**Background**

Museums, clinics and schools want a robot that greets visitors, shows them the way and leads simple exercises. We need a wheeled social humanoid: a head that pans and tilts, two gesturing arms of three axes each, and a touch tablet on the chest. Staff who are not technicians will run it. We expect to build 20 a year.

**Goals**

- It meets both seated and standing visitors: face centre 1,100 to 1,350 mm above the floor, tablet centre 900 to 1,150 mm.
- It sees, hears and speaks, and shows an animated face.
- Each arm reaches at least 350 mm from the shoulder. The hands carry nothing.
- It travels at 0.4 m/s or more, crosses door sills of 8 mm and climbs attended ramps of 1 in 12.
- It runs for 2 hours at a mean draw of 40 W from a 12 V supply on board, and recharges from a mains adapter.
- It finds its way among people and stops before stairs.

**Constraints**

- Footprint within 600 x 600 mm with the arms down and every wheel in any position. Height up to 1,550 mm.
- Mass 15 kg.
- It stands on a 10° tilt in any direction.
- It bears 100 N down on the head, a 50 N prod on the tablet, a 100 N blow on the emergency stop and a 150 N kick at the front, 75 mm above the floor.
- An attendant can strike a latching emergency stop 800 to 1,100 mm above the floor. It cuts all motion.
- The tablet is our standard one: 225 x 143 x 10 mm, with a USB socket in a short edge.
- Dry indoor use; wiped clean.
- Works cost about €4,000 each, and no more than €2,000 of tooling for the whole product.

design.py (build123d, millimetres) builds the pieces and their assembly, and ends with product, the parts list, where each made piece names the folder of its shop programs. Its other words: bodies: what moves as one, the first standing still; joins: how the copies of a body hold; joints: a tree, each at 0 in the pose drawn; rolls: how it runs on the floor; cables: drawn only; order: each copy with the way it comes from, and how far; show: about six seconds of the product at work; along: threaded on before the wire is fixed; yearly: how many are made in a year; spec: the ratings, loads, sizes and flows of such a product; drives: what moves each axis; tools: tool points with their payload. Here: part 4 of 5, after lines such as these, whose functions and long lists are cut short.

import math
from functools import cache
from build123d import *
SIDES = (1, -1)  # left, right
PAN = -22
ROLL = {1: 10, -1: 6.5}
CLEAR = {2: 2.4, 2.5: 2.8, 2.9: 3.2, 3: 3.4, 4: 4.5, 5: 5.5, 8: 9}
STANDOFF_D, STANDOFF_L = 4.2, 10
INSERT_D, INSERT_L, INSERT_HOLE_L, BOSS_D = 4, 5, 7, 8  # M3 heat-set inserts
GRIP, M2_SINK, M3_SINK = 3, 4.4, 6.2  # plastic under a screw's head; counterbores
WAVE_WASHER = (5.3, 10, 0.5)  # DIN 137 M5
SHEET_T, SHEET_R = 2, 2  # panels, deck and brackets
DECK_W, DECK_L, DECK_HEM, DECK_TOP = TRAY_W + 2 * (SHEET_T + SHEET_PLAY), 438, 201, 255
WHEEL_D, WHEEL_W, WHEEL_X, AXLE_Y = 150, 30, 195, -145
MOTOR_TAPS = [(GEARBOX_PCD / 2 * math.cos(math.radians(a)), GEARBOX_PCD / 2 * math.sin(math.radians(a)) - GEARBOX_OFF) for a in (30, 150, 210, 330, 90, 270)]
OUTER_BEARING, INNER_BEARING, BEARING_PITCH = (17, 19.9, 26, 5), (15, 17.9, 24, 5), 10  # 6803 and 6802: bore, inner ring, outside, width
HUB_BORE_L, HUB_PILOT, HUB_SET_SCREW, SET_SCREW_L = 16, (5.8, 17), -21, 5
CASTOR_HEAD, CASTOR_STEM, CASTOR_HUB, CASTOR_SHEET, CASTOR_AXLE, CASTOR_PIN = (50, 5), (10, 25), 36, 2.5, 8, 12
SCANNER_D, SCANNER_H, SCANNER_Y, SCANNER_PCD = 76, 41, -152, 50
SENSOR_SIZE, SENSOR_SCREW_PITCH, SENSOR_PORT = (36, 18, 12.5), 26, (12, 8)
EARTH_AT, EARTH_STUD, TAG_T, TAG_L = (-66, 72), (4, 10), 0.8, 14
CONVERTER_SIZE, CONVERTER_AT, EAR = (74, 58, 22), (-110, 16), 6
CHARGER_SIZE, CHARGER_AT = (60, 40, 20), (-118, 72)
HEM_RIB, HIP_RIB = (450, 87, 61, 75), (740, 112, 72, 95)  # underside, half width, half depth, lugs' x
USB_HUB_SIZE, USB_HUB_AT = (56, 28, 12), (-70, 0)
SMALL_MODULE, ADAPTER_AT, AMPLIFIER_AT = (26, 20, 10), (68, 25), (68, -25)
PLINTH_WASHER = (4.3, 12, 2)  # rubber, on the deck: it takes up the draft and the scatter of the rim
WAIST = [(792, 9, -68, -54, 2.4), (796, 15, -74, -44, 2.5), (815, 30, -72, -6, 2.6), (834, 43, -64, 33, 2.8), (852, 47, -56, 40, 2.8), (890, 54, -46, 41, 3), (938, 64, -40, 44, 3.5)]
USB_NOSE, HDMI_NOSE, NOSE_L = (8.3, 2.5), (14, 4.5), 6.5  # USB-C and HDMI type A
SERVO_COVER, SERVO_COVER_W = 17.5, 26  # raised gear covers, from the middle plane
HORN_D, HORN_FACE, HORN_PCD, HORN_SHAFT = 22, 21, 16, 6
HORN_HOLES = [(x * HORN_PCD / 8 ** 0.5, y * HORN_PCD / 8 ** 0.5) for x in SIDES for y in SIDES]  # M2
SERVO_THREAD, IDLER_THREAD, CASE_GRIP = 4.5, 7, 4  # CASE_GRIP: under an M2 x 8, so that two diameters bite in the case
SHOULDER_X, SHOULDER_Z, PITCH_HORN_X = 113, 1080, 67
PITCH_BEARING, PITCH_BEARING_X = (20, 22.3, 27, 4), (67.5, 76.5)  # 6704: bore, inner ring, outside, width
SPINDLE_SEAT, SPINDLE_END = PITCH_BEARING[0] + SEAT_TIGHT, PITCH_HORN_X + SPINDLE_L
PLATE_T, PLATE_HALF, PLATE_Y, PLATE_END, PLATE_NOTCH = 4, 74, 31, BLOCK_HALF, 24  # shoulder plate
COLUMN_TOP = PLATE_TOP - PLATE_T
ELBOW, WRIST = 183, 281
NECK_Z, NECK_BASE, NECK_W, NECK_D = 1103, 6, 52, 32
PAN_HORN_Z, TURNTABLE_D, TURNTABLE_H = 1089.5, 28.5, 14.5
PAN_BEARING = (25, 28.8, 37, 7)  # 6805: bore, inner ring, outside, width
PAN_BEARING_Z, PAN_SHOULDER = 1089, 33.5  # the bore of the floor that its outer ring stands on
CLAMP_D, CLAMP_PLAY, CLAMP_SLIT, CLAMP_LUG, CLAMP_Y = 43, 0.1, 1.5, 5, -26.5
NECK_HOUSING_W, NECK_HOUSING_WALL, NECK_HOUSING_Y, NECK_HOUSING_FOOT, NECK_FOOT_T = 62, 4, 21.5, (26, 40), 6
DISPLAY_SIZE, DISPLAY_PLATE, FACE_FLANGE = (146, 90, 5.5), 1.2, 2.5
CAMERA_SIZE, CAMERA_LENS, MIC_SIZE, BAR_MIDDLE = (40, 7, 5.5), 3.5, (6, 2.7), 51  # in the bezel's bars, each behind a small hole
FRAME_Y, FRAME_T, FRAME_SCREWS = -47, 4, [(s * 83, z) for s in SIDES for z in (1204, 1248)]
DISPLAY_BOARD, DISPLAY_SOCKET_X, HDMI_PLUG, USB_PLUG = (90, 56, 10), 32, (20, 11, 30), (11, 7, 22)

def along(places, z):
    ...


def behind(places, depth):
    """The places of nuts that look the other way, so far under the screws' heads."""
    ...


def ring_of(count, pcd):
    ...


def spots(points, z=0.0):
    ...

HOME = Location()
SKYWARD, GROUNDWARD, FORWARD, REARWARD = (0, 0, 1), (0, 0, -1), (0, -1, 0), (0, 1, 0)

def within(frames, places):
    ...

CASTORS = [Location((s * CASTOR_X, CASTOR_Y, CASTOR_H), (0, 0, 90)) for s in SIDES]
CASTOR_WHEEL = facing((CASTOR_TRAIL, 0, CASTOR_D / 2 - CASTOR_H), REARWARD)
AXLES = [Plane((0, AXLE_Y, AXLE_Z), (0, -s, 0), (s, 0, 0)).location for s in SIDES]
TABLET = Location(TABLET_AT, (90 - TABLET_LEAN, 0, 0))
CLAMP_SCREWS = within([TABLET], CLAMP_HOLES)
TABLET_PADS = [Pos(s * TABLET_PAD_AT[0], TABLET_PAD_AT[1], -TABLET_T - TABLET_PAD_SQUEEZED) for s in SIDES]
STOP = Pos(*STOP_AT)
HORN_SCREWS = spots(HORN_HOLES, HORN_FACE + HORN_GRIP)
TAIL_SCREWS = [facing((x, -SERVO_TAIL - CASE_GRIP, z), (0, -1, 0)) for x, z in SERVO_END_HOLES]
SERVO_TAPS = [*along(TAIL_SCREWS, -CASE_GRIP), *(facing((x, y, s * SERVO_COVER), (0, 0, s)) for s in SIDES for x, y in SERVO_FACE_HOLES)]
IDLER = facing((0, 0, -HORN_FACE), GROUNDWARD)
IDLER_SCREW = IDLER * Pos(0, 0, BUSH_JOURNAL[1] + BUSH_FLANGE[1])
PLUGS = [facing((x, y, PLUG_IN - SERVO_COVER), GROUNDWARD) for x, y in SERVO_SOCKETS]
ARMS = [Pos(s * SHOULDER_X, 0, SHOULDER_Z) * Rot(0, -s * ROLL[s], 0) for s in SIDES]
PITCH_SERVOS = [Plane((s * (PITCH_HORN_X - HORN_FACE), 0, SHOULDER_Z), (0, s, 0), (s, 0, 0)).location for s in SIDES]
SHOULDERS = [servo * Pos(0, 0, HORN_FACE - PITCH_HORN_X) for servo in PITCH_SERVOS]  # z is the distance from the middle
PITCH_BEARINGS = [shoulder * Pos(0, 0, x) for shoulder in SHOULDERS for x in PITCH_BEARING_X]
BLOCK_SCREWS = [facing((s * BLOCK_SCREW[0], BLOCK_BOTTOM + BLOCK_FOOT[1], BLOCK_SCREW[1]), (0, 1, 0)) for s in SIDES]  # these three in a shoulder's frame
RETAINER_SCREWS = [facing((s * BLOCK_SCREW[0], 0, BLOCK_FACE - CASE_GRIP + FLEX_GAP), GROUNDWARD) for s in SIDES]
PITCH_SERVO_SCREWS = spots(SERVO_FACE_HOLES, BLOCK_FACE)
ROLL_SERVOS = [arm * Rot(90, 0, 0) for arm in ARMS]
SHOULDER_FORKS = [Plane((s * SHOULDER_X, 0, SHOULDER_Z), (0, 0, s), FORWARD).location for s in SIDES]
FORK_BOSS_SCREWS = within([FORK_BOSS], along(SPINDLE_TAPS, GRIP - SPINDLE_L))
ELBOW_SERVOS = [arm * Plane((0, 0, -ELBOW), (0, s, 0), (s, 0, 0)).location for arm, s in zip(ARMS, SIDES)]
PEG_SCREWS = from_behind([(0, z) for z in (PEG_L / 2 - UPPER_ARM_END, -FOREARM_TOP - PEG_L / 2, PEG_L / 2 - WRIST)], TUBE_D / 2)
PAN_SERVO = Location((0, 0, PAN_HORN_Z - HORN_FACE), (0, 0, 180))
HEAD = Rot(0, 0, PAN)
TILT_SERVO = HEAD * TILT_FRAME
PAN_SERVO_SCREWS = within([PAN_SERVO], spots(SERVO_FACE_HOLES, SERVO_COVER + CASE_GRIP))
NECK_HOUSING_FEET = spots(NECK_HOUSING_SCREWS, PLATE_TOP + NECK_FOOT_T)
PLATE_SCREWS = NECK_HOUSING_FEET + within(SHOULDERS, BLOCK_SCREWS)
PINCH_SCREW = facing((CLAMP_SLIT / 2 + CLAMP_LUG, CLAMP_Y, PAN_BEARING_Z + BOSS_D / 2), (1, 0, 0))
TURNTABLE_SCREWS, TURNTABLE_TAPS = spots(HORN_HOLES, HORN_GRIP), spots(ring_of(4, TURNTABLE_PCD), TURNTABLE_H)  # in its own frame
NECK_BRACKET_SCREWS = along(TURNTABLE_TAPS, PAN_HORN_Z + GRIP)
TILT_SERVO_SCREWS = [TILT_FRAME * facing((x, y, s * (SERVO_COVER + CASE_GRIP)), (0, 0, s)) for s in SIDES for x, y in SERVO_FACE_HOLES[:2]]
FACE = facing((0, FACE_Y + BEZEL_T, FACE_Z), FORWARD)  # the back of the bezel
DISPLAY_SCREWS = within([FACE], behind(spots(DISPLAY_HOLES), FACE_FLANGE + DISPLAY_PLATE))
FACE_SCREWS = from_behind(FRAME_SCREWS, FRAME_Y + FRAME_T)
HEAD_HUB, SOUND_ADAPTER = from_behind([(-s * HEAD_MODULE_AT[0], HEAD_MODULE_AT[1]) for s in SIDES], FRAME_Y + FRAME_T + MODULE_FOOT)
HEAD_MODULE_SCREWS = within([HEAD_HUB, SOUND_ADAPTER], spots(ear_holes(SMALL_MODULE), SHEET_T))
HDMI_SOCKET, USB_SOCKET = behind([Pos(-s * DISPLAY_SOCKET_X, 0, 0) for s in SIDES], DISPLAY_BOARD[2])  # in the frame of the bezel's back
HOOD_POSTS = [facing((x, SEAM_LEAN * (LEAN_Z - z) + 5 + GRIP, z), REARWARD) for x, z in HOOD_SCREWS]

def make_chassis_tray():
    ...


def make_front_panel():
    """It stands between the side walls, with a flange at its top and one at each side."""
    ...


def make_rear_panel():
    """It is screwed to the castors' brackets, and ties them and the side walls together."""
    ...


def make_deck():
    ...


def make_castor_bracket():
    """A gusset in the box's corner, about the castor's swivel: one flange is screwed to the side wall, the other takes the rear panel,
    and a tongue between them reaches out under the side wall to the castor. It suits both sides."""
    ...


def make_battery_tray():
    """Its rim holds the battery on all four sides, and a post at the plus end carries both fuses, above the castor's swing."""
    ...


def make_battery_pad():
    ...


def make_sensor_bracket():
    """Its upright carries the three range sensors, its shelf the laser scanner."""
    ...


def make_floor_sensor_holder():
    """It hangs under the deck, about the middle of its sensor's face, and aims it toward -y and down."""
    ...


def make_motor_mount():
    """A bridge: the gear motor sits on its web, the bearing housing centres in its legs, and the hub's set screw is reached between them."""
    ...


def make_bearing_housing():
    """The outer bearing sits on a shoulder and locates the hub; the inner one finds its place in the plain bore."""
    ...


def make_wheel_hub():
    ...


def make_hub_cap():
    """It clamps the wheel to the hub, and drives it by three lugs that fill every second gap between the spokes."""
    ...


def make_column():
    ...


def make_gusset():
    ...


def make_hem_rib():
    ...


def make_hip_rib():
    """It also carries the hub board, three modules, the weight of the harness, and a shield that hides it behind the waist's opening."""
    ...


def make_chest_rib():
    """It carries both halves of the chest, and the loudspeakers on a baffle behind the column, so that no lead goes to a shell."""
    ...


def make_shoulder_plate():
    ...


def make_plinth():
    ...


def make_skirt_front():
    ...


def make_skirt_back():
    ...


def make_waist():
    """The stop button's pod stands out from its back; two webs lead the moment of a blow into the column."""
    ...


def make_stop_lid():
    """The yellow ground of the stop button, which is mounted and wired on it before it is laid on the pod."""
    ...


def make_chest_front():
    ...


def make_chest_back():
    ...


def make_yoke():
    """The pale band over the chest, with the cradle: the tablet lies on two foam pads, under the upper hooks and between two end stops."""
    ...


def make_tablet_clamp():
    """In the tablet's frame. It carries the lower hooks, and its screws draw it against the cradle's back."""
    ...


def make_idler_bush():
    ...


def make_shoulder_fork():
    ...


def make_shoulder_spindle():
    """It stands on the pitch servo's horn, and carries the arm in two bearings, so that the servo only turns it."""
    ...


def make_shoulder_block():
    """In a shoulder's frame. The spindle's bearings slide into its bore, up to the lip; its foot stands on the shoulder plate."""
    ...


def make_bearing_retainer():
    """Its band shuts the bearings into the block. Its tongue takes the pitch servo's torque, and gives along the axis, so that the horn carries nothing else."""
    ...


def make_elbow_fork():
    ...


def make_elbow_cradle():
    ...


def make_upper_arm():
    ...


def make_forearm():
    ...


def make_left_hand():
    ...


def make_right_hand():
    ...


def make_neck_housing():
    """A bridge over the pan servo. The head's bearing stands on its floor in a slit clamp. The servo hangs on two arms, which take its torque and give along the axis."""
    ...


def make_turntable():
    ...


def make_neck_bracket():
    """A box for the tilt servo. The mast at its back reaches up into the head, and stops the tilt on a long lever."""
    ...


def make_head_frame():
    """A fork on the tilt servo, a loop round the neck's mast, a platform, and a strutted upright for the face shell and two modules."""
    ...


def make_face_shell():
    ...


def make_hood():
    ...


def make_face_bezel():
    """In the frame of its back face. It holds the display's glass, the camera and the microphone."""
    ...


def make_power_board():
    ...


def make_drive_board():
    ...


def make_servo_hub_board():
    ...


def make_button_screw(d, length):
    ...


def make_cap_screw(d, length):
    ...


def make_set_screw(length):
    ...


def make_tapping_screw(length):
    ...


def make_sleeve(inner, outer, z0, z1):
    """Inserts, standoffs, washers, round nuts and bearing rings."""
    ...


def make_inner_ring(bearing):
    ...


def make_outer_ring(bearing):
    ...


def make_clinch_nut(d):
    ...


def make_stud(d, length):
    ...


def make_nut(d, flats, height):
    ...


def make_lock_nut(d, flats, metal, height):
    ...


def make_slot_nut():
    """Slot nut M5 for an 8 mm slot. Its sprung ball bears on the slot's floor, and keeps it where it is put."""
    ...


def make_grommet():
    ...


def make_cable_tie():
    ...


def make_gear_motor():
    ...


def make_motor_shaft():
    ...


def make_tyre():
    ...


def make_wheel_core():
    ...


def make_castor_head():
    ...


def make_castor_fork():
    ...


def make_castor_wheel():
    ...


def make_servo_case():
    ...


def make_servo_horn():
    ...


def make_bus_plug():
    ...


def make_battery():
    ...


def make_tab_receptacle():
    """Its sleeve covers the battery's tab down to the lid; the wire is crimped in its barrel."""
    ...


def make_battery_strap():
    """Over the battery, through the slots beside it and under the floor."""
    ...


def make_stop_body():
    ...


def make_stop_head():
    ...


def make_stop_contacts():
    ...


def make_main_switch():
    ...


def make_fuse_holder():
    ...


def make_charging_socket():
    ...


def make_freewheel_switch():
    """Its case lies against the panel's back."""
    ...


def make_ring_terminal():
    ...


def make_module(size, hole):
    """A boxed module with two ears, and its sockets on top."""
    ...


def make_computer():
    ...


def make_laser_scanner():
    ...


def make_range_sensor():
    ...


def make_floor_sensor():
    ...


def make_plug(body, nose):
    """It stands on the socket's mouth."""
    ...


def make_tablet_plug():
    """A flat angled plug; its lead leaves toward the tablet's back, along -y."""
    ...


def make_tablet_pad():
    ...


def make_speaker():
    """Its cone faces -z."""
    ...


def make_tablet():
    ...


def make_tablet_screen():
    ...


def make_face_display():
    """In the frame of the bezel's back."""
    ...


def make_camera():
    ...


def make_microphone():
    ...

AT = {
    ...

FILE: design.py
    "Tablet pad": within([TABLET], TABLET_PADS),
    "Tablet clamp": [TABLET],
    "Tablet clamp screw": CLAMP_SCREWS,
    "Tablet clamp insert": along(CLAMP_SCREWS, -GRIP),
    # Shoulders and arms
    "Shoulder plate": [HOME],
    "Shoulder block": SHOULDERS,
    "Shoulder block screw": within(SHOULDERS, BLOCK_SCREWS),
    "Bearing retainer": SHOULDERS,
    "Retainer screw, thread lock": within(SHOULDERS, RETAINER_SCREWS),
    "Pitch servo": PITCH_SERVOS,
    "Pitch servo horn": PITCH_SERVOS,
    "Pitch servo screw": within(SHOULDERS, PITCH_SERVO_SCREWS),
    "Pitch horn screw, thread lock": within(SHOULDERS, spots(HORN_HOLES, SPINDLE_END)),
    "Pitch servo plug": [servo * plug for servo, plug in zip(PITCH_SERVOS, PLUGS[::-1])],
    "Shoulder spindle": along(SHOULDERS, PITCH_HORN_X),
    "Shoulder bearing outer ring": PITCH_BEARINGS,
    "Shoulder bearing inner ring": PITCH_BEARINGS,
    "Shoulder fork": SHOULDER_FORKS,
    "Shoulder fork screw, thread lock": within(SHOULDER_FORKS, FORK_BOSS_SCREWS),
    "Roll servo": ROLL_SERVOS,
    "Roll servo horn": SHOULDER_FORKS,
    "Roll servo screw": within(ROLL_SERVOS, TAIL_SCREWS),
    "Roll horn screw, thread lock": within(SHOULDER_FORKS, HORN_SCREWS),
    "Roll servo plug": within(ROLL_SERVOS, PLUGS),
    "Upper arm": ARMS,
    "Elbow fork": ELBOW_SERVOS,
    "Elbow servo": ELBOW_SERVOS,
    "Elbow servo horn": ELBOW_SERVOS,
    "Elbow servo screw": within(ELBOW_SERVOS, TAIL_SCREWS),
    "Elbow horn screw, thread lock": within(ELBOW_SERVOS, HORN_SCREWS),
    "Elbow servo plug": [servo * plug for servo, plug in zip(ELBOW_SERVOS, PLUGS[::-1])],
    "Elbow cradle": ELBOW_SERVOS,
    "Forearm": ARMS,
    "Left hand": along(ARMS[:1], -WRIST),
    "Right hand": along(ARMS[1:], -WRIST),
    "Peg screw": within(ARMS, PEG_SCREWS),
    "Idler bush": within([*ROLL_SERVOS, *ELBOW_SERVOS, TILT_SERVO], [IDLER]),
    "Idler screw, thread lock": within([*ROLL_SERVOS, *ELBOW_SERVOS, TILT_SERVO], [IDLER_SCREW]),
    # Neck and head
    "Neck housing": [HOME],
    "Neck housing screw": NECK_HOUSING_FEET,
    "Pinch screw, nylon patch": [PINCH_SCREW],
    "Pinch insert": behind([PINCH_SCREW], CLAMP_SLIT + 2 * CLAMP_LUG),
    "Plate clinch nut": behind(PLATE_SCREWS, NECK_FOOT_T + PLATE_T),
    "Pan servo": [PAN_SERVO],
    "Pan servo horn": [HEAD * PAN_SERVO],
    "Pan servo screw": PAN_SERVO_SCREWS,
    "Pan servo plug": within([PAN_SERVO], PLUGS),
    "Pan bearing outer ring": [Pos(0, 0, PAN_BEARING_Z)],
    "Pan bearing inner ring": [Pos(0, 0, PAN_BEARING_Z)],
    "Turntable": along([HEAD], PAN_HORN_Z),
    "Turntable screw, thread lock": within(along([HEAD], PAN_HORN_Z), TURNTABLE_SCREWS),
    "Neck bracket": [HEAD],
    "Neck bracket screw, thread lock": within([HEAD], NECK_BRACKET_SCREWS),
    "Tilt servo": [TILT_SERVO],
    "Tilt servo horn": [TILT_SERVO],
    "Tilt servo screw": within([HEAD], TILT_SERVO_SCREWS),
    "Tilt horn screw, thread lock": within([TILT_SERVO], HORN_SCREWS),
    "Tilt servo plug": [TILT_SERVO * PLUGS[0]],
    "Head frame": [HEAD],
    "Face shell": [HEAD],
    "Hood": [HEAD],
    "Face bezel": [HEAD * FACE],
    "Face display": [HEAD * FACE],
    "Display HDMI plug": [HEAD * FACE * HDMI_SOCKET],
    "Display USB plug": [HEAD * FACE * USB_SOCKET],
    "Camera": [HEAD * FACE * Pos(0, BAR_MIDDLE)],
    "Microphone": [HEAD * FACE * Pos(0, -BAR_MIDDLE)],
    "Head USB hub": [HEAD * HEAD_HUB],
    "Sound adapter": [HEAD * SOUND_ADAPTER],
    "Head module screw": within([HEAD], HEAD_MODULE_SCREWS),
    "Display screw": within([HEAD], DISPLAY_SCREWS),
    "Bezel insert": within([HEAD], along(DISPLAY_SCREWS, -DISPLAY_PLATE - FACE_FLANGE)),
    "Face screw": within([HEAD], FACE_SCREWS),
    "Hood screw": within([HEAD], HOOD_POSTS),
    "Face shell insert": within([HEAD], along(FACE_SCREWS, -FRAME_T) + along(HOOD_POSTS, -GRIP)),
}


def placed(name, shape):
    return [place * shape for place in AT[name]]


if __name__ == "__main__":
    assembly = Compound(children=[
        *placed("Chassis tray", make_chassis_tray()),  # Chassis tray
        *placed("Front panel", make_front_panel()),  # Front panel
        *placed("Rear panel", make_rear_panel()),  # Rear panel
        *placed("Deck", make_deck()),  # Deck
        *placed("Castor bracket", make_castor_bracket()),  # Castor bracket
        *placed("Battery tray", make_battery_tray()),  # Battery tray
        *placed("Battery strap", make_battery_strap()),  # Battery strap
        *placed("Battery pad", make_battery_pad()),  # Battery pad
        *placed("Sensor bracket", make_sensor_bracket()),  # Sensor bracket
        *placed("Panel screw", make_button_screw(4, 10)),  # Panel screw
        *placed("Panel clinch nut", make_clinch_nut(4)),  # Panel clinch nut
        *placed("Castor bracket screw", make_button_screw(4, 10)),  # Castor bracket screw
        *placed("Castor bracket clinch nut", make_clinch_nut(4)),  # Castor bracket clinch nut
        *placed("Deck screw", make_button_screw(4, 8)),  # Deck screw
        *placed("Tray clinch nut", make_clinch_nut(4)),  # Tray clinch nut
        *placed("Battery tray screw, nylon patch", make_button_screw(4, 10)),  # Battery tray screw, nylon patch
        *placed("Bracket screw, thread lock", make_button_screw(4, 8)),  # Bracket screw, thread lock
        *placed("Grommet", make_grommet()),  # Grommet
        *placed("Motor mount", make_motor_mount()),  # Motor mount
        *placed("Gear motor", make_gear_motor()),  # Gear motor
        *placed("Gear motor shaft", make_motor_shaft()),  # Gear motor shaft
        *placed("Motor screw, thread lock", make_button_screw(3, 6)),  # Motor screw, thread lock
        *placed("Bearing housing", make_bearing_housing()),  # Bearing housing
        *placed("Housing screw", make_button_screw(4, 16)),  # Housing screw
        *placed("Wheel bearing outer ring", make_outer_ring(OUTER_BEARING)),  # Wheel bearing outer ring
        *placed("Wheel bearing inner ring", make_inner_ring(OUTER_BEARING)),  # Wheel bearing inner ring
        *placed("Hub bearing outer ring", make_outer_ring(INNER_BEARING)),  # Hub bearing outer ring
        *placed("Hub bearing inner ring", make_inner_ring(INNER_BEARING)),  # Hub bearing inner ring
        *placed("Wheel hub", make_wheel_hub()),  # Wheel hub
        *placed("Hub set screw, thread lock", make_set_screw(SET_SCREW_L)),  # Hub set screw, thread lock
        *placed("Tyre", make_tyre()),  # Tyre
        *placed("Wheel core", make_wheel_core()),  # Wheel core
        *placed("Hub cap", make_hub_cap()),  # Hub cap
        *placed("Wheel screw, thread lock", make_button_screw(3, 30)),  # Wheel screw, thread lock
        *placed("Castor head", make_castor_head()),  # Castor head
        *placed("Castor fork", make_castor_fork()),  # Castor fork
        *placed("Castor wheel", make_castor_wheel()),  # Castor wheel
        *placed("Castor nut", make_lock_nut(10, 16, 8.4, 11.4)),  # Castor nut
        *placed("Battery", make_battery()),  # Battery
        *placed("Battery receptacle", make_tab_receptacle()),  # Battery receptacle
        *placed("Power board", make_power_board()),  # Power board
        *placed("Drive board", make_drive_board()),  # Drive board
        *placed("Board standoff", make_sleeve(3, STANDOFF_D, 0, STANDOFF_L)),  # Board standoff
        *placed("Board screw", make_button_screw(3, 6)),  # Board screw
        *placed("Computer", make_computer()),  # Computer
        *placed("Computer standoff", make_sleeve(2.5, STANDOFF_D, 0, STANDOFF_L)),  # Computer standoff
        *placed("Computer screw", make_cap_screw(2.5, 6)),  # Computer screw
        *placed("Converter", make_module(CONVERTER_SIZE, CLEAR[4])),  # Converter
        *placed("Charger", make_module(CHARGER_SIZE, CLEAR[4])),  # Charger
        *placed("Converter screw", make_button_screw(4, 8)),  # Converter screw
        *placed("Laser scanner", make_laser_scanner()),  # Laser scanner
        *placed("Range sensor", make_range_sensor()),  # Range sensor
        *placed("Sensor screw", make_button_screw(3, 8)),  # Sensor screw
        *placed("Floor sensor", make_floor_sensor()),  # Floor sensor
        *placed("Floor sensor screw", make_tapping_screw(16)),  # Floor sensor screw
        *placed("Floor sensor holder", make_floor_sensor_holder()),  # Floor sensor holder
        *placed("Holder screw", make_tapping_screw(9.5)),  # Holder screw
        *placed("Main switch", make_main_switch()),  # Main switch
        *placed("Fuse holder", make_fuse_holder()),  # Fuse holder
        *placed("Charge fuse holder", make_fuse_holder()),  # Charge fuse holder
        *placed("Charging socket", make_charging_socket()),  # Charging socket
        *placed("Panel nut", make_nut(12, 15, 3)),  # Panel nut
        *placed("Freewheel switch", make_freewheel_switch()),  # Freewheel switch
        *placed("Freewheel switch nut", make_nut(6, 8, 1.6)),  # Freewheel switch nut
        *placed("Earth stud", make_stud(*EARTH_STUD)),  # Earth stud
        *placed("Earth terminal", make_ring_terminal()),  # Earth terminal
        *placed("Earth nut", make_nut(4, 7, 3.2)),  # Earth nut
        *placed("Column", make_column()),  # Column
        *placed("Column screw, thread lock", make_button_screw(8, 20)),  # Column screw, thread lock
        *placed("Clocking screw", make_button_screw(4, 12)),  # Clocking screw
        *placed("Gusset", make_gusset()),  # Gusset
        *placed("Gusset screw, thread lock", make_button_screw(5, 8)),  # Gusset screw, thread lock
        *placed("Gusset clinch nut", make_clinch_nut(5)),  # Gusset clinch nut
        *placed("Slot nut", make_slot_nut()),  # Slot nut
        *placed("Collar washer", make_sleeve(*WAVE_WASHER[:2], 0, WAVE_WASHER[2])),  # Collar washer
        *placed("Collar screw", make_button_screw(5, 30)),  # Collar screw
        *placed("Hem rib", make_hem_rib()),  # Hem rib
        *placed("Hip rib", make_hip_rib()),  # Hip rib
        *placed("Chest rib", make_chest_rib()),  # Chest rib
        *placed("Rib insert", make_sleeve(3, INSERT_D, -INSERT_L, 0)),  # Rib insert
        *placed("Servo hub board", make_servo_hub_board()),  # Servo hub board
        *placed("USB hub", make_module(USB_HUB_SIZE, CLEAR[2.9])),  # USB hub
        *placed("Servo adapter", make_module(SMALL_MODULE, CLEAR[2.9])),  # Servo adapter
        *placed("Amplifier", make_module(SMALL_MODULE, CLEAR[2.9])),  # Amplifier
        *placed("Cable tie", make_cable_tie()),  # Cable tie
        *placed("Module screw", make_tapping_screw(9.5)),  # Module screw
        *placed("Plinth", make_plinth()),  # Plinth
        *placed("Plinth washer", make_sleeve(*PLINTH_WASHER[:2], 0, PLINTH_WASHER[2])),  # Plinth washer
        *placed("Plinth screw, nylon patch", make_button_screw(4, 10)),  # Plinth screw, nylon patch
        *placed("Plinth clinch nut", make_clinch_nut(4)),  # Plinth clinch nut
        *placed("Skirt front", make_skirt_front()),  # Skirt front
        *placed("Skirt back", make_skirt_back()),  # Skirt back
        *placed("Waist", make_waist()),  # Waist
        *placed("Chest front", make_chest_front()),  # Chest front
        *placed("Chest back", make_chest_back()),  # Chest back
        *placed("Front shell screw", make_button_screw(3, 12)),  # Front shell screw
        *placed("Front shell insert", make_sleeve(3, INSERT_D, -INSERT_L, 0)),  # Front shell insert
        *placed("Back shell screw", make_button_screw(3, 8)),  # Back shell screw
        *placed("Speaker", make_speaker()),  # Speaker
        *placed("Speaker screw", make_tapping_screw(9.5)),  # Speaker screw
        *placed("Stop button body", make_stop_body()),  # Stop button body
        *placed("Stop button head", make_stop_head()),  # Stop button head
        *placed("Stop button nut", make_sleeve(22, 29, -SHEET_T - 6, -SHEET_T)),  # Stop button nut
        *placed("Stop button contacts", make_stop_contacts()),  # Stop button contacts
        *placed("Stop lid", make_stop_lid()),  # Stop lid
        *placed("Stop lid screw", make_button_screw(3, 8)),  # Stop lid screw
        *placed("Stop lid insert", make_sleeve(3, INSERT_D, -INSERT_L, 0)),  # Stop lid insert
        *placed("Yoke", make_yoke()),  # Yoke
        *placed("Yoke screw", make_button_screw(3, 8)),  # Yoke screw
        *placed("Yoke insert", make_sleeve(3, INSERT_D, -INSERT_L, 0)),  # Yoke insert
        *placed("Tablet", make_tablet()),  # Tablet
        *placed("Tablet screen", make_tablet_screen()),  # Tablet screen
        *placed("Tablet plug", make_tablet_plug()),  # Tablet plug
        *placed("Tablet pad", make_tablet_pad()),  # Tablet pad
        *placed("Tablet clamp", make_tablet_clamp()),  # Tablet clamp
        *placed("Tablet clamp screw", make_button_screw(3, 8)),  # Tablet clamp screw
        *placed("Tablet clamp insert", make_sleeve(3, INSERT_D, -INSERT_L, 0)),  # Tablet clamp insert
        *placed("Shoulder plate", make_shoulder_plate()),  # Shoulder plate
        *placed("Shoulder block", make_shoulder_block()),  # Shoulder block
        *placed("Shoulder block screw", make_button_screw(3, 12)),  # Shoulder block screw
        *placed("Bearing retainer", make_bearing_retainer()),  # Bearing retainer
        *placed("Retainer screw, thread lock", make_button_screw(3, 8)),  # Retainer screw, thread lock
        *placed("Pitch servo", make_servo_case()),  # Pitch servo
        *placed("Pitch servo horn", make_servo_horn()),  # Pitch servo horn
        *placed("Pitch servo screw", make_cap_screw(2, 8)),  # Pitch servo screw
        *placed("Pitch horn screw, thread lock", make_cap_screw(2, 20)),  # Pitch horn screw, thread lock
        *placed("Pitch servo plug", make_bus_plug()),  # Pitch servo plug
        *placed("Shoulder spindle", make_shoulder_spindle()),  # Shoulder spindle
        *placed("Shoulder bearing outer ring", make_outer_ring(PITCH_BEARING)),  # Shoulder bearing outer ring
        *placed("Shoulder bearing inner ring", make_inner_ring(PITCH_BEARING)),  # Shoulder bearing inner ring
        *placed("Shoulder fork", make_shoulder_fork()),  # Shoulder fork
        *placed("Shoulder fork screw, thread lock", make_button_screw(3, 12)),  # Shoulder fork screw, thread lock
        *placed("Roll servo", make_servo_case()),  # Roll servo
        *placed("Roll servo horn", make_servo_horn()),  # Roll servo horn
        *placed("Roll servo screw", make_cap_screw(2, 8)),  # Roll servo screw
        *placed("Roll horn screw, thread lock", make_cap_screw(2, 6)),  # Roll horn screw, thread lock
        *placed("Roll servo plug", make_bus_plug()),  # Roll servo plug
        *placed("Upper arm", make_upper_arm()),  # Upper arm
        *placed("Elbow fork", make_elbow_fork()),  # Elbow fork
        *placed("Elbow servo", make_servo_case()),  # Elbow servo
        *placed("Elbow servo horn", make_servo_horn()),  # Elbow servo horn
        *placed("Elbow servo screw", make_cap_screw(2, 8)),  # Elbow servo screw
        *placed("Elbow horn screw, thread lock", make_cap_screw(2, 6)),  # Elbow horn screw, thread lock
        *placed("Elbow servo plug", make_bus_plug()),  # Elbow servo plug
        *placed("Elbow cradle", make_elbow_cradle()),  # Elbow cradle
        *placed("Forearm", make_forearm()),  # Forearm
        *placed("Left hand", make_left_hand()),  # Left hand
        *placed("Right hand", make_right_hand()),  # Right hand
        *placed("Peg screw", make_tapping_screw(16)),  # Peg screw
        *placed("Idler bush", make_idler_bush()),  # Idler bush
        *placed("Idler screw, thread lock", make_button_screw(3, 12)),  # Idler screw, thread lock
        *placed("Neck housing", make_neck_housing()),  # Neck housing
        *placed("Neck housing screw", make_button_screw(3, 12)),  # Neck housing screw
        *placed("Pinch screw, nylon patch", make_button_screw(3, 12)),  # Pinch screw, nylon patch
        *placed("Pinch insert", make_sleeve(3, INSERT_D, -INSERT_L, 0)),  # Pinch insert
        *placed("Plate clinch nut", make_clinch_nut(3)),  # Plate clinch nut
        *placed("Pan servo", make_servo_case()),  # Pan servo
        *placed("Pan servo horn", make_servo_horn()),  # Pan servo horn
        *placed("Pan servo screw", make_cap_screw(2, 8)),  # Pan servo screw
        *placed("Pan servo plug", make_bus_plug()),  # Pan servo plug
        *placed("Pan bearing outer ring", make_outer_ring(PAN_BEARING)),  # Pan bearing outer ring
        *placed("Pan bearing inner ring", make_inner_ring(PAN_BEARING)),  # Pan bearing inner ring
        *placed("Turntable", make_turntable()),  # Turntable
        *placed("Turntable screw, thread lock", make_cap_screw(2, 6)),  # Turntable screw, thread lock
        *placed("Neck bracket", make_neck_bracket()),  # Neck bracket
        *placed("Neck bracket screw, thread lock", make_button_screw(3, 8)),  # Neck bracket screw, thread lock
        *placed("Tilt servo", make_servo_case()),  # Tilt servo
        *placed("Tilt servo horn", make_servo_horn()),  # Tilt servo horn
        *placed("Tilt servo screw", make_cap_screw(2, 8)),  # Tilt servo screw
        *placed("Tilt horn screw, thread lock", make_cap_screw(2, 6)),  # Tilt horn screw, thread lock
        *placed("Tilt servo plug", make_bus_plug()),  # Tilt servo plug
        *placed("Head frame", make_head_frame()),  # Head frame
        *placed("Face shell", make_face_shell()),  # Face shell
        *placed("Hood", make_hood()),  # Hood
        *placed("Face bezel", make_face_bezel()),  # Face bezel
        *placed("Face display", make_face_display()),  # Face display
        *placed("Display HDMI plug", make_plug(HDMI_PLUG, HDMI_NOSE)),  # Display HDMI plug
        *placed("Display USB plug", make_plug(USB_PLUG, USB_NOSE)),  # Display USB plug
        *placed("Camera", make_camera()),  # Camera
        *placed("Microphone", make_microphone()),  # Microphone
        *placed("Head USB hub", make_module(SMALL_MODULE, CLEAR[2.9])),  # Head USB hub
        *placed("Sound adapter", make_module(SMALL_MODULE, CLEAR[2.9])),  # Sound adapter
        *placed("Head module screw", make_tapping_screw(9.5)),  # Head module screw
        *placed("Display screw", make_button_screw(3, 8)),  # Display screw
        *placed("Bezel insert", make_sleeve(3, INSERT_D, -INSERT_L, 0)),  # Bezel insert
        *placed("Face screw", make_button_screw(3, 8)),  # Face screw
        *placed("Hood screw", make_button_screw(3, 8)),  # Hood screw
        *placed("Face shell insert", make_sleeve(3, INSERT_D, -INSERT_L, 0)),  # Face shell insert
    ])


# ================================================================ product
def every(*names):
    return [f"{name}-{k + 1}" for name in names for k in range(len(AT[name]))]


def share(k, parts, *names):
    """The k-th of so many equal runs of each piece's copies: with 2 parts, the left or the right ones."""
    return [copy for name in names for copy in every(name)[k * len(AT[name]) // parts:(k + 1) * len(AT[name]) // parts]]


def place_of(copy):
    name, _, number = copy.rpartition("-")
    return AT[name][int(number) - 1]


def point(place, x=0, y=0, z=0):
    return [round(v, 3) for v in (place * Pos(x, y, z)).position]


def way(place, x=0, y=0, z=1):
    return [round(v, 6) for v in (place * Pos(x, y, z)).position - place.position]


def tapped(places, d, depth, male=False, pitch=None):
    pitch = pitch or {2: 0.4, 3: 0.5, 4: 0.7, 5: 0.8}[d]
    return [{"male": male, "d": d, "pitch": pitch, "from": point(place), "to": point(place, z=-depth)} for place in places]


def made(folder, material, finish, **more):
    return {"folder": folder, "material": material, "finish": finish, **more}


def unit(name, material, finish, grams, **more):
    return {"bought": name, "material": material, "finish": finish, "grams": grams, **more}


def standard(size, *names):
    return {name: {"bought": size, **({"finish": "zinc steel"} if size.startswith("ISO") else {})} for name in names}


def servo(name, torque, grams):
    sold = f"serial bus servo 32 x 50 x 42, 12 V, {torque} N m stall, metal gears, magnetic position encoder"
    return {name: unit(sold, "PA6-GF30", "#2e2f31 plastic", grams - 4, threads=tapped(SERVO_TAPS, 2, SERVO_THREAD) + tapped([IDLER], 3, IDLER_THREAD)),
            f"{name} horn": unit(sold, "aluminium", "#1c1c1c plastic", 4, threads=tapped(spots(HORN_HOLES, HORN_FACE), 2, HORN_FACE - SERVO_COVER - 0.1)),
            f"{name} plug": unit("keyed three-pin bus plug, 2.5 mm pitch, 3 A", "PA6", "black plastic", 0.4)}


SHEET, BAR = "aluminium 5052-H32", "aluminium 6061-T6"
PALE, WHITE, RED = "#d2d2d2 paint", "#eceeee paint", "#a3262a paint"
GEAR_MOTOR = "gear motor 37 mm, 12 V, 100:1, 76 rpm, 1 N m, 3 A stall, quadrature encoder, suppression capacitors"
SCOOTER_WHEEL = "scooter wheel 150 x 30, polyurethane tyre on a plastic core, 608 seats"
CASTOR = "swivel castor, stem or bolt hole 100 x 32, offset 26, M10 x 25, 80 kg"
FREEWHEEL_SWITCH = "toggle switch M6, on-on, three poles, 30 V 6 A"
STOP_BUTTON = "emergency stop button 22 mm, 40 mm head, twist release, 2 NC"
TABLET_PC = "touch tablet 8 inch with its own battery, USB socket in a short edge, 5 V 6 W"
SHOULDER_BEARING = "sealed ball bearing 6704, 20 x 27 x 4"
PIECES = {
    "Chassis tray": made("chassis_tray", SHEET, PALE), "Front panel": made("front_panel", SHEET, PALE), "Rear panel": made("rear_panel", SHEET, PALE),
    "Deck": made("deck", SHEET, PALE), "Castor bracket": made("castor_bracket", SHEET, "black paint"), "Battery tray": made("battery_tray", "PETG", "black plastic"),
    "Battery pad": made("battery_pad", "foam", "black rubber"), "Sensor bracket": made("sensor_bracket", SHEET, "black paint"),
    "Floor sensor holder": made("floor_sensor_holder", "PA12", "black plastic"), "Stop lid": made("stop_lid", "PA12", "#f2c200 paint"),
    "Shoulder block": made("shoulder_block", BAR, "black anodised aluminium"), "Bearing retainer": made("bearing_retainer", "PA12", "black plastic"),
    "Motor mount": made("motor_mount", BAR, "aluminium"), "Bearing housing": made("bearing_housing", BAR, "aluminium"),
    "Wheel hub": made("wheel_hub", "free-cutting steel 11SMnPb30", "blackened steel"), "Hub cap": made("hub_cap", "PA12", "black plastic"),
    "Column": made("column", "aluminium 6063-T6", "black anodised aluminium"), "Gusset": made("gusset", SHEET, "aluminium"), "Shoulder plate": made("shoulder_plate", SHEET, "aluminium"),
    "Hem rib": made("hem_rib", "PETG", "black plastic"), "Hip rib": made("hip_rib", "PETG", "black plastic"), "Chest rib": made("chest_rib", "PA12", "black plastic"),
    "Plinth": made("plinth", "ABS", "#dcdcdc paint"), "Skirt front": made("skirt_front", "PA12", RED), "Skirt back": made("skirt_back", "PA12", RED),
    "Waist": made("waist", "PA12", "#b4b4b4 paint"), "Chest front": made("chest_front", "PA12", RED), "Chest back": made("chest_back", "PA12", RED), "Yoke": made("yoke", "PA12", PALE),
    "Shoulder fork": made("shoulder_fork", "PA12", "#e6e6e6 plastic"), "Upper arm": made("upper_arm", "PA12", RED), "Elbow fork": made("elbow_fork", "PA12", "#e6e6e6 plastic"),
    "Elbow cradle": made("elbow_cradle", "PA12", "#e6e6e6 plastic"), "Forearm": made("forearm", "PA12", RED), "Left hand": made("left_hand", "PA12", WHITE), "Right hand": made("right_hand", "PA12", WHITE),
    "Idler bush": made("idler_bush", "acetal (POM)", "white plastic"), "Shoulder spindle": made("shoulder_spindle", BAR, "aluminium"), "Tablet clamp": made("tablet_clamp", "PA12", PALE),
    "Neck housing": made("neck_housing", "PA12", "black plastic"), "Turntable": made("turntable", BAR, "aluminium"), "Neck bracket": made("neck_bracket", "PA12", "#e6e6e6 plastic"),
    "Head frame": made("head_frame", "PA12", "#e6e6e6 plastic"), "Face shell": made("face_shell", "PA12", PALE), "Hood": made("hood", "PA12", PALE), "Face bezel": made("face_bezel", "PA12", PALE),
    "Power board": made("power_board", "FR4", "green"), "Drive board": made("drive_board", "FR4", "green"), "Servo hub board": made("servo_hub_board", "FR4", "green"),
    **servo("Pitch servo", 2.5, 72), **servo("Roll servo", 2.5, 72), **servo("Elbow servo", 1.5, 55), **servo("Pan servo", 1.5, 55), **servo("Tilt servo", 2.5, 72),
    "Gear motor": unit(GEAR_MOTOR, "steel", "zinc steel", 200, threads=tapped(spots(MOTOR_TAPS), 3, 4.5)), "Gear motor shaft": unit(GEAR_MOTOR, "steel", "steel", 7),
    "Tyre": unit(SCOOTER_WHEEL, "polyurethane", "black rubber", 190), "Wheel core": unit(SCOOTER_WHEEL, "PA6", "black plastic", 110),

    "Castor head": unit(CASTOR, "zinc steel", "zinc steel", 76, threads=tapped([Pos(0, 0, CASTOR_STEM[1])], *CASTOR_STEM, True, 1.5)),
    "Castor fork": unit(CASTOR, "zinc steel", "zinc steel", 155), "Castor wheel": unit(CASTOR, "rubber", "grey", 230),
    "Battery": unit("sealed lead-acid battery 12 V 12 Ah, 151 x 98 x 95", "ABS", "#2a2a2a plastic", 3700),
    "Battery receptacle": unit("fully insulated push-on receptacle 6.3, 24 A", "PA6", "yellow plastic", 1.5),
    "Battery strap": unit("lashing strap 25 mm with cam buckle, polyester webbing, 2500 N", "fabric", "black rubber", 45, flexible=True),
    "Computer": unit("single-board computer 85 x 56 with Wi-Fi and heat sink, 5 V 7 W", "FR4", "green", 60),
    "Converter": unit("DC-DC converter module, 12 V to 5 V 8 A, potted", "aluminium", "aluminium", 150),
    "Charger": unit("lead-acid charger module, 16 to 28 V in, 14.4 V 3 A and 13.6 V float, common minus, blocks reverse voltage and back feed", "aluminium", "aluminium", 70),
    "Laser scanner": unit("laser scanner, 360 degrees, 12 m, USB, 5 V 2.5 W", "ABS", "black plastic", 190, threads=tapped(behind(spots(ring_of(3, SCANNER_PCD)), 0), 3, 8)),
    "Range sensor": unit("infrared range sensor, 0.1 to 0.8 m, analogue, 5 V 0.15 W", "ABS", "#6a6a6a plastic", 8, threads=tapped(behind([Pos(s * SENSOR_SCREW_PITCH / 2, 0) for s in SIDES], 0), 3, 8)),
    "Floor sensor": unit("time-of-flight floor sensor, 3 degree beam, 100 Hz, output high while the floor is within 330 mm, 5 V 0.1 W", "ABS", "black plastic", 4),
    "Stop button body": unit(STOP_BUTTON, "PA6", "yellow plastic", 14, threads=tapped([Pos(0, 0, -0.5)], 22, 12.5, True, 1.5)), "Stop button head": unit(STOP_BUTTON, "PA6", "red plastic", 14),
    "Stop button nut": unit(STOP_BUTTON, "PA6", "grey plastic", 4, threads=tapped([Pos(0, 0, -SHEET_T)], 22, 6, False, 1.5)), "Stop button contacts": unit(STOP_BUTTON, "PA6", "grey plastic", 28),
    "Main switch": unit("snap-in rocker switch 31 x 25, 1-pole, 12 V 20 A", "PA6", "black plastic", 12.5),
    **{name: unit(f"panel fuse holder M12 for 6.3 x 32, with a {amps} A fuse", "PBT-GF30", "black plastic", 8, threads=tapped([HOME], 12, 12, True, 1))
       for name, amps in (("Fuse holder", 20), ("Charge fuse holder", 5))},
    "Charging socket": unit("charging jack 5.5 x 2.5 with an M12 bush and a contact that the plug opens, 24 V 5 A", "PA6", "black plastic", 2.6, threads=tapped([HOME], 12, 14, True, 1)),
    "Panel nut": unit("panel nut M12 x 1", "brass", "nickel", 2, threads=tapped([Pos(0, 0, 3)], 12, 3, False, 1)),
    "Freewheel switch": unit(FREEWHEEL_SWITCH, "brass", "nickel", 7, threads=tapped([Pos(0, 0, 7)], 6, 7 + SHEET_T, True, 0.75)),
    "Freewheel switch nut": unit(FREEWHEEL_SWITCH, "brass", "nickel", 0.4, threads=tapped([Pos(0, 0, 1.6)], 6, 1.6, False, 0.75)),
    "Earth terminal": unit("crimp ring tag for M4, tinned", "copper", "nickel", 1), **standard("STUD M4x10", "Earth stud"), **standard("ISO4032 M4", "Earth nut"),
    "Grommet": unit("quick-fit cable grommet, EPDM, bore 19, for 2 mm sheet", "rubber", "black rubber", 3),
    "Cable tie": unit("cable tie 3.6 x 140, nylon, 180 N", "PA6", "black plastic", 0.7, flexible=True),
    "Plinth washer": unit("self-adhesive rubber washer 4.3 x 12 x 2", "rubber", "black rubber", 0.25),
    "Slot nut": unit("slot nut with sprung ball for profile 30, slot 8, M5, steel", "mild steel", "zinc steel", 9, threads=tapped([Pos(0, 0, 1.6)], 5, 5.8)),
    "USB hub": unit("powered USB hub module, four ports of 1.5 A, 5 V", "ABS", "#303030 plastic", 22),
    "Head USB hub": unit("USB hub module, three ports, fed by its lead, 5 V", "ABS", "#303030 plastic", 8),
    "Sound adapter": unit("USB sound module with a biased input for an electret capsule, 5 V 0.2 W", "ABS", "#303030 plastic", 8),
    "Display HDMI plug": unit("HDMI plug, moulded on its lead", "PVC", "black plastic", 8), "Display USB plug": unit("USB-C plug, moulded on its lead", "PVC", "black plastic", 3),
    "Tablet plug": unit("flat angled USB-C plug, moulded on its lead", "PVC", "#e9ecee plastic", 1.5),
    "Tablet pad": unit("self-adhesive foam pad 20 x 20 x 3", "foam", "black rubber", 0.2),
    "Servo adapter": unit("USB to half-duplex servo bus adapter module", "ABS", "#303030 plastic", 8),
    "Amplifier": unit("USB stereo amplifier module, 2 x 3 W, 5 V", "ABS", "#303030 plastic", 8),
    "Speaker": unit("full-range loudspeaker 40 x 40 x 18 with foam gasket, 4 ohm, 3 W", "steel", "blackened steel", 38),
    "Tablet": unit(TABLET_PC, "PC", "#e9ecee plastic", 330), "Tablet screen": unit(TABLET_PC, "LCD touch panel", "#2438a8 plastic", 60),
    "Face display": unit("LCD display module 6 inch, HDMI and USB, 5 V 2.5 W", "glass", "#fafafa plastic", 150),
    "Camera": unit("USB camera module 40 x 7, 5 V 0.5 W", "FR4", "black plastic", 3),
    "Microphone": unit("microphone insert, 6 mm, with lead", "aluminium", "aluminium", 0.3),
    **standard("BEARING 6803", "Wheel bearing outer ring", "Wheel bearing inner ring"), **standard("BEARING 6802", "Hub bearing outer ring", "Hub bearing inner ring"),
    **standard("BEARING 6805", "Pan bearing outer ring", "Pan bearing inner ring"),
    "Shoulder bearing outer ring": unit(SHOULDER_BEARING, "bearing steel 100Cr6", "steel", 3.8), "Shoulder bearing inner ring": unit(SHOULDER_BEARING, "bearing steel 100Cr6", "steel", 2.1),
    **standard("ISO4762 M2x8", "Pitch servo screw", "Roll servo screw", "Elbow servo screw", "Pan servo screw", "Tilt servo screw"),
    **standard("ISO4762 M2x6", "Roll horn screw, thread lock", "Elbow horn screw, thread lock", "Tilt horn screw, thread lock", "Turntable screw, thread lock"),
    **standard("ISO4762 M2x20", "Pitch horn screw, thread lock"), **standard("ISO4762 M2.5x6", "Computer screw"),
    **standard("ISO7380 M3x6", "Motor screw, thread lock", "Board screw"),
    **standard("ISO7380 M3x12", "Neck housing screw", "Front shell screw", "Idler screw, thread lock", "Shoulder block screw", "Shoulder fork screw, thread lock", "Pinch screw, nylon patch"),
    **standard("ISO7380 M3x8", "Sensor screw", "Back shell screw", "Yoke screw", "Tablet clamp screw", "Display screw", "Face screw", "Hood screw", "Stop lid screw",
               "Retainer screw, thread lock", "Neck bracket screw, thread lock"),
    **standard("ISO7380 M4x8", "Deck screw", "Converter screw", "Bracket screw, thread lock"),
    **standard("ISO7380 M4x10", "Panel screw", "Castor bracket screw", "Battery tray screw, nylon patch", "Plinth screw, nylon patch"),
    **standard("ISO7380 M4x12", "Clocking screw"), **standard("ISO7380 M4x16", "Housing screw"), **standard("ISO7380 M3x30", "Wheel screw, thread lock"),
    **standard("ISO7380 M5x8", "Gusset screw, thread lock"), **standard("ISO7380 M5x30", "Collar screw"), **standard("DIN137 M5", "Collar washer"),
    **standard("ISO7040 M10", "Castor nut"), **standard("ISO7380 M8x20", "Column screw, thread lock"),
    **standard("ISO4026 M4x5", "Hub set screw, thread lock"),
    **standard("TAPPING 2.9x9.5", "Module screw", "Head module screw", "Speaker screw", "Holder screw"), **standard("TAPPING 2.9x16", "Peg screw", "Floor sensor screw"),
    **standard("CLINCH M3", "Plate clinch nut"), **standard("CLINCH M4", "Panel clinch nut", "Castor bracket clinch nut", "Tray clinch nut", "Plinth clinch nut"),
    **standard("CLINCH M5", "Gusset clinch nut"),
    **standard("STANDOFF M3x10", "Board standoff"), **standard("STANDOFF M2.5x10", "Computer standoff"),
    **standard("INSERT M3x5", "Rib insert", "Front shell insert", "Yoke insert", "Tablet clamp insert", "Bezel insert", "Face shell insert", "Stop lid insert", "Pinch insert"),
}

# ---------------------------------------------------------------- links, axes and drives
BODIES = {"base": ["Chassis tray-1"], "stop button": ["Stop button head-1"],
          "neck": every("Pan servo horn", "Pan bearing inner ring", "Turntable", "Turntable screw, thread lock", "Neck bracket", "Neck bracket screw, thread lock",
                        "Tilt servo", "Tilt servo screw", "Tilt servo plug") + ["Idler bush-5", "Idler screw, thread lock-5"],
          "head": every("Tilt servo horn", "Tilt horn screw, thread lock", "Head frame", "Face shell", "Hood", "Face bezel", "Face display", "Camera", "Microphone",
                        "Display HDMI plug", "Display USB plug", "Head USB hub", "Sound adapter", "Head module screw",
                        "Display screw", "Bezel insert", "Face screw", "Hood screw", "Face shell insert") + ["Cable tie-3"]}


def hinge(name, on, moves, place, axis, limits=None, **more):
    return {"name": name, "type": "hinge", "on": on, "moves": moves, "at": point(place), "axis": list(axis), **({"range": limits} if limits else {}), **more}


def drive(joint, fixed, moving, rated, peak, speed):
    return {"joint": joint, "by": [fixed, moving], "rated": rated, "peak": peak, "speed": speed, "brake": False}


# The ranges are the controller's. No axis has a holding brake: without power each motor brakes itself as a generator. The wheels' motors are
# shorted, and halt the robot within about 0.1 m on a level floor, which is what it is built for; on a ramp of 1 in 12 it creeps at 0.1 m/s at most.
# The controller speeds up and slows down at 1 m/s2 at most, and brakes with the rated torque before an edge. At rest it holds each wheel with
# 0.4 N m at most, so that a slow push from before or behind rolls the robot away.
# The servos' rail is shorted through a resistor: the hands sink slowly onto the skirt or the tablet's edge, and the head onto a stop.
JOINTS = [hinge("head pan", "base", "neck", Pos(0, 0, NECK_Z), SKYWARD, [-70 - PAN, 70 - PAN]),
          hinge("head tilt", "neck", "head", TILT_SERVO, way(HEAD, 1, 0, 0), [-20, 20]),
          {"name": "stop", "type": "slide", "on": "base", "moves": "stop button", "at": point(STOP, z=39), "axis": list(GROUNDWARD), "range": [0, 5]}]
DRIVES = [drive("head pan", "Pan servo-1", "Pan servo horn-1", 0.5, 1.5, 60), drive("head tilt", "Tilt servo-1", "Tilt servo horn-1", 0.8, 2.5, 45)]
for k, (side, s) in enumerate(zip(("left", "right"), SIDES)):
    n, pegs = k + 1, share(k, 2, "Peg screw")
    BODIES[f"{side} wheel"] = share(k, 2, "Gear motor shaft", "Wheel bearing inner ring", "Hub bearing inner ring", "Wheel hub", "Hub set screw, thread lock", "Tyre", "Wheel core", "Hub cap", "Wheel screw, thread lock")
    BODIES[f"{side} castor fork"], BODIES[f"{side} castor wheel"] = [f"Castor fork-{n}"], [f"Castor wheel-{n}"]
    BODIES[f"{side} shoulder"] = share(k, 2, "Pitch servo horn", "Pitch horn screw, thread lock", "Shoulder spindle", "Shoulder bearing inner ring", "Shoulder fork",
                                       "Shoulder fork screw, thread lock", "Roll servo horn", "Roll horn screw, thread lock")
    BODIES[f"{side} upper arm"] = share(k, 2, "Roll servo", "Roll servo screw", "Roll servo plug", "Upper arm", "Elbow fork", "Elbow servo horn", "Elbow horn screw, thread lock") + [pegs[0], f"Idler bush-{n}", f"Idler screw, thread lock-{n}"]
    BODIES[f"{side} forearm"] = share(k, 2, "Elbow servo", "Elbow servo screw", "Elbow servo plug", "Elbow cradle", "Forearm") + [*pegs[1:], f"{side.title()} hand-1", f"Idler bush-{n + 2}", f"Idler screw, thread lock-{n + 2}"]
    JOINTS += [hinge(f"{side} wheel", "base", f"{side} wheel", AXLES[k] * Pos(0, 0, WHEEL_X), (1, 0, 0)),
               hinge(f"{side} castor swivel", "base", f"{side} castor fork", CASTORS[k], SKYWARD),
               hinge(f"{side} castor wheel", f"{side} castor fork", f"{side} castor wheel", CASTORS[k] * CASTOR_WHEEL, (1, 0, 0)),
               hinge(f"{side} shoulder pitch", "base", f"{side} shoulder", Pos(s * PITCH_HORN_X, 0, SHOULDER_Z), (-1, 0, 0), [-30, 140], after={f"{side} shoulder roll": 20}),
               hinge(f"{side} shoulder roll", f"{side} shoulder", f"{side} upper arm", ARMS[k], (0, -s, 0), [-ROLL[s], 80 - ROLL[s]]),
               hinge(f"{side} elbow", f"{side} upper arm", f"{side} forearm", ELBOW_SERVOS[k], way(ARMS[k], -1, 0, 0), [0, 100])]
    DRIVES += [drive(f"{side} wheel", f"Gear motor-{n}", f"Gear motor shaft-{n}", 1, 3, 396),
               drive(f"{side} shoulder pitch", f"Pitch servo-{n}", f"Pitch servo horn-{n}", 0.8, 2.5, 60),
               drive(f"{side} shoulder roll", f"Roll servo-{n}", f"Roll servo horn-{n}", 0.8, 2.5, 60),
               drive(f"{side} elbow", f"Elbow servo-{n}", f"Elbow servo horn-{n}", 0.5, 1.5, 90)]


def pressed(copies, *hosts):
    """Press fits of the copies, shared evenly among their hosts."""
    return [[copy, hosts[k * len(hosts) // len(copies)], "press"] for k, copy in enumerate(copies)]


JOINS = [
    *pressed(every("Tray clinch nut", "Board standoff", "Computer standoff", "Earth stud"), "Chassis tray-1"), *pressed(every("Panel clinch nut"), "Front panel-1"),
    *pressed(every("Castor bracket clinch nut"), *every("Castor bracket")),
    *pressed(every("Gusset clinch nut", "Plinth clinch nut"), "Deck-1"), *pressed(every("Plate clinch nut"), "Shoulder plate-1"),
    # Each bearing is pressed onto its shaft on the bench, and then slides into its housing: with retaining compound at the wheels,
    # dry at the shoulders, between lip and retainer, and dry at the neck, where a pinch screw closes the seat on it
    *pressed(every("Wheel bearing inner ring"), *every("Wheel hub")), *pressed(every("Hub bearing inner ring"), *every("Wheel hub")),
    *pressed(every("Shoulder bearing inner ring"), *every("Shoulder spindle")), *pressed(every("Pan bearing inner ring"), "Turntable-1"),
    *([ring, housing, "glue"] for ring, housing in zip(every("Wheel bearing outer ring", "Hub bearing outer ring"), 2 * every("Bearing housing"))),
    ["Pan bearing outer ring-1", "Neck housing-1", "clamp"],
    *pressed(every("Rib insert"), "Hem rib-1", "Hip rib-1", "Chest rib-1", "Chest rib-1"), *pressed(every("Front shell insert"), "Skirt front-1", "Chest front-1"),
    *pressed(every("Yoke insert"), "Chest front-1"), *pressed(every("Tablet clamp insert"), "Yoke-1"), *pressed(every("Bezel insert"), "Face bezel-1"), *pressed(every("Face shell insert"), "Face shell-1"),
    *pressed(every("Stop lid insert"), "Waist-1"), *pressed(every("Pinch insert"), "Neck housing-1"),
    *(join for name in ("Pitch", "Roll", "Elbow", "Pan", "Tilt") for join in pressed(every(f"{name} servo plug"), *every(f"{name} servo"))),
    *pressed(every("Display HDMI plug", "Display USB plug"), "Face display-1"), *pressed(every("Tablet plug"), "Tablet-1"), *pressed(every("Battery receptacle"), "Battery-1"),
    ["Battery strap-1", "Chassis tray-1", "tie"], *([pad, "Yoke-1", "glue"] for pad in every("Tablet pad")),
    *([tie, saddle_on, "tie"] for tie, saddle_on in zip(every("Cable tie"), ("Hip rib-1", "Hip rib-1", "Head frame-1"))),
    *([washer, "Deck-1", "glue"] for washer in every("Plinth washer")),
    *([grommet, "Deck-1", "snap"] for grommet in every("Grommet")), ["Main switch-1", "Rear panel-1", "snap"], ["Battery pad-1", "Battery tray-1", "glue"], ["Tablet screen-1", "Tablet-1", "glue"],
]


# ---------------------------------------------------------------- order of assembly
def put(copies, side=None, travel=30):
    """One step; the copies come from that side."""
    return [{"put": [copies] if isinstance(copies, str) else list(copies), **({"from": list(side), "travel": travel} if side else {})}]


def fit(copies, travel=25, sign=1):
    """Steps for screws, nuts and inserts: each comes in along its own axis."""
    sides = {}
    for copy in copies:
        sides.setdefault(tuple(sign * v + 0 for v in way(place_of(copy))), []).append(copy)
    return [step for side, some in sides.items() for step in put(some, side, travel)]


def built(name, steps, side, travel):
    """A group that is built aside, and the step that brings it in."""
    return [{"group": name, "steps": steps}, *put(f"@{name}", side, travel)]


def down_the_column(copies):
    return put(copies, SKYWARD, COLUMN_TOP + 20 - place_of(copies[0]).position.Z)


def tighten_collar(n):
    return built(f"collar screw {n}", put(f"Collar screw-{n}") + fit([f"Collar washer-{n}"], 15, -1), REARWARD, 35)


def rings(bearing, n):
    return [f"{bearing} {ring} ring-{n}" for ring in ("outer", "inner")]


def wheel_drive(k, s):
    out, side = (s, 0, 0), ("left", "right")[k]
    return [*built(f"{side} motor", put(share(k, 2, "Gear motor", "Gear motor shaft")) + put(f"Motor mount-{k + 1}", out) + fit(share(k, 2, "Motor screw, thread lock")), (-s, 0, 0), 30),
            *put(f"Bearing housing-{k + 1}", out), *fit(share(k, 2, "Housing screw")),
            *built(f"{side} hub", put(f"Wheel hub-{k + 1}") + [step for name in ("Wheel", "Hub") for step in put(rings(f"{name} bearing", k + 1), (-s, 0, 0), 35)], out, 35),
            *fit(share(k, 2, "Hub set screw, thread lock"), 35)]


def castor(k):
    steps = [*put(f"Castor bracket-{k + 1}"), *fit(share(k, 2, "Castor bracket clinch nut"), 10),
             *put(share(k, 2, "Castor head", "Castor fork", "Castor wheel"), GROUNDWARD), *fit(share(k, 2, "Castor nut"))]
    return built(f"castor {k + 1}", steps, REARWARD, 100)


def floor_sensor(k):
    steps = put(f"Floor sensor holder-{k + 1}") + fit(share(k, 4, "Floor sensor"), 15) + fit(share(k, 4, "Floor sensor screw"), 20)
    return built(f"floor sensor {k + 1}", steps, GROUNDWARD, 60)


def shoulder(k, s):
    """A unit that two screws hold. The horn's screws are tightened first, and then the servo's, where the spindle has centred it."""
    n, inward, outward = k + 1, (-s, 0, 0), (s, 0, 0)
    spindle = put(f"Shoulder spindle-{n}") + put(rings("Shoulder bearing", 2 * k + 1), inward, 10) + put(rings("Shoulder bearing", 2 * k + 2), outward, 10)
    steps = [*put(f"Shoulder block-{n}"), *built(f"spindle {n}", spindle, inward, 35), *put(f"Bearing retainer-{n}", inward, 20), *fit(share(k, 2, "Retainer screw, thread lock"), 12),
             *put(share(k, 2, "Pitch servo", "Pitch servo horn"), inward, 20), *fit(share(k, 2, "Pitch horn screw, thread lock")), *fit(share(k, 2, "Pitch servo screw", "Pitch servo plug"), 15)]
    return [*built(f"shoulder {n}", steps, outward, 55), *fit(share(k, 2, "Shoulder block screw"))]


def wheel(k, s):
    return [*put(share(k, 2, "Tyre", "Wheel core"), (s, 0, 0)), *put(f"Hub cap-{k + 1}", (s, 0, 0)), *fit(share(k, 2, "Wheel screw, thread lock"), 35)]


def arm(k, s):
    n, side, below, pegs = k + 1, ("left", "right")[k], way(ARMS[k], 0, 0, -1), share(k, 2, "Peg screw")
    forearm = [*put(share(k, 2, "Elbow servo", "Elbow servo horn")), *put(f"Elbow cradle-{n}", below), *fit(share(k, 2, "Elbow servo screw")), *fit(share(k, 2, "Elbow servo plug")),
               *put(f"Forearm-{n}", below), *fit(pegs[1:2]), *put(f"{side.title()} hand-1", below), *fit(pegs[2:])]
    whole = [*put(share(k, 2, "Roll servo", "Roll servo horn")), *put(f"Upper arm-{n}", below), *fit(share(k, 2, "Roll servo screw")), *fit(share(k, 2, "Roll servo plug")),
             *put(f"Elbow fork-{n}", below), *fit(pegs[:1]), *put(f"@{side} forearm", below, 35), *fit(share(k, 2, "Elbow horn screw, thread lock")), *fit([f"Idler bush-{n + 2}"]), *fit([f"Idler screw, thread lock-{n + 2}"])]
    return [*put(f"Shoulder fork-{n}", (s, 0, 0)), *fit(share(k, 2, "Shoulder fork screw, thread lock")), {"group": f"{side} forearm", "steps": forearm}, *built(f"{side} arm", whole, (s, 0, 0), 40),
            *fit(share(k, 2, "Roll horn screw, thread lock")), *fit([f"Idler bush-{n}"]), *fit([f"Idler screw, thread lock-{n}"])]


FACE_SIDE, NAPE_SIDE = way(HEAD, 0, -1, 0), way(HEAD, 0, 1, 0)
ORDER = [
    *put("Chassis tray-1"), *fit(every("Tray clinch nut"), 10), *fit(every("Board standoff", "Computer standoff", "Earth stud"), 15, -1),
    *fit(every("Earth terminal"), 12), *fit(every("Earth nut"), 12),
    *wheel_drive(0, 1), *wheel_drive(1, -1), *castor(0), *castor(1), *fit(every("Castor bracket screw"), 15),
    *put(every("Power board", "Drive board", "Computer", "Converter", "Charger"), SKYWARD, 200), *fit(every("Board screw", "Computer screw", "Converter screw")),
    *built("sensors", [*put("Sensor bracket-1"), *put(every("Range sensor"), FORWARD), *put("Laser scanner-1", SKYWARD), *fit(every("Sensor screw"), 15)], SKYWARD, 200),
    *fit(every("Bracket screw, thread lock")),
    *built("battery tray", [*put("Battery tray-1"), *put("Battery pad-1", SKYWARD, 40), *put(every("Fuse holder", "Charge fuse holder"), REARWARD, 45),
                            *put(every("Panel nut")[:2], FORWARD, 45)], SKYWARD, 200),
    *fit(every("Battery tray screw, nylon patch")),
    # In service the rear panel is laid aside on its leads, and the battery is lifted over its rim and out at the back.
    *put("Battery-1", SKYWARD, 180), {"put": ["Battery strap-1"], "in_place": "threaded"}, *put(every("Battery receptacle"), FORWARD, 15),
    *built("front", put("Front panel-1") + fit(every("Panel clinch nut"), 10), FORWARD, 40),
    *built("rear", [*put("Rear panel-1"), *put(every("Main switch", "Charging socket"), REARWARD, 45), *put(["Panel nut-3", "Freewheel switch-1"], FORWARD, 45),
                    *fit(every("Freewheel switch nut"))], REARWARD, 60),
    *fit(every("Panel screw")), *wheel(0, 1), *wheel(1, -1),
    *put("Column-1", SKYWARD, 200), *fit(["Column screw, thread lock-1"]),
    *built("deck", [*put("Deck-1"), *fit(every("Gusset clinch nut", "Plinth clinch nut"), 10), *put(every("Grommet"), SKYWARD), *(step for k in range(4) for step in floor_sensor(k)),
                    *fit(every("Holder screw"))], SKYWARD, COLUMN_TOP - DECK_HEM + 10), *fit(every("Deck screw")),
    *down_the_column(every("Slot nut")), *put(every("Gusset"), SKYWARD, 60), *fit(every("Gusset screw, thread lock"), 12),
    # In service the skirt comes off, the plinth is lifted up the column, and boards, fuses and motors are reached through the deck's windows.
    *fit(every("Plinth washer"), 10), *put("Plinth-1", SKYWARD, COLUMN_TOP - DECK_HEM), *fit(every("Plinth screw, nylon patch")),
    *built("hem rib", put("Hem rib-1") + fit(share(0, 4, "Rib insert")), SKYWARD, COLUMN_TOP - HEM_RIB[0] + 10), *tighten_collar(1),
    *built("hip rib", put("Hip rib-1") + fit(share(1, 4, "Rib insert")), SKYWARD, COLUMN_TOP - HIP_RIB[0] + 10), *tighten_collar(2),
    *put(every("Servo hub board", "USB hub", "Servo adapter", "Amplifier"), SKYWARD), *fit(every("Module screw")), {"put": every("Cable tie")[:2], "in_place": "tied"},
    *built("waist", put("Waist-1") + fit(every("Stop lid insert"), 10), SKYWARD, COLUMN_TOP - WAIST[0][0] + 10), *tighten_collar(3),
    # The stop button is wired above its pod, on the loops of its leads, which then go back into the waist
    *built("stop button", [*put("Stop lid-1"), *put(every("Stop button body", "Stop button head"), SKYWARD), *put("Stop button nut-1", GROUNDWARD), *put("Stop button contacts-1", GROUNDWARD)], SKYWARD, 60),
    *fit(every("Stop lid screw")),
    *built("chest rib", [*put("Chest rib-1"), *fit(share(1, 2, "Rib insert")), *put(every("Speaker"), REARWARD), *fit(every("Speaker screw"))], SKYWARD, 90), *tighten_collar(4),
    *built("shoulder plate", put("Shoulder plate-1") + fit(every("Plate clinch nut"), 10), SKYWARD, 30), *fit(["Column screw, thread lock-2", *every("Clocking screw")]),
    # The pan servo's screws come last, where the turntable has centred it. In service the unit lifts off its four screws, and each shoulder off its two
    *built("pan unit", [*put("Neck housing-1"), *fit(every("Pinch insert"), 10), *built("turntable", put("Turntable-1") + put(rings("Pan bearing", 1), GROUNDWARD, 15), SKYWARD, 20),
                        *fit(every("Pinch screw, nylon patch"), 15), *put(every("Pan servo", "Pan servo horn"), GROUNDWARD, 55), *fit(every("Turntable screw, thread lock")),
                        *fit(every("Pan servo screw", "Pan servo plug"), 12)], SKYWARD, 60),
    *fit(every("Neck housing screw")), *shoulder(0, 1), *shoulder(1, -1), *put("Neck bracket-1", SKYWARD), *fit(every("Neck bracket screw, thread lock")),
    *built("tilt servo", put(every("Tilt servo", "Tilt servo horn")) + fit(every("Tilt servo plug")), SKYWARD, 30), *fit(every("Tilt servo screw")),
    *built("skirt front", put("Skirt front-1") + fit(share(0, 2, "Front shell insert")), FORWARD, 100), *fit(share(0, 2, "Front shell screw")),
    *put("Skirt back-1", REARWARD, 100), *fit(share(0, 2, "Back shell screw"), 60),
    *built("chest front", put("Chest front-1") + fit(share(1, 2, "Front shell insert") + every("Yoke insert")), FORWARD, 60), *fit(share(1, 2, "Front shell screw")),
    *put("Chest back-1", REARWARD, 60), *fit(share(1, 2, "Back shell screw"), 60),
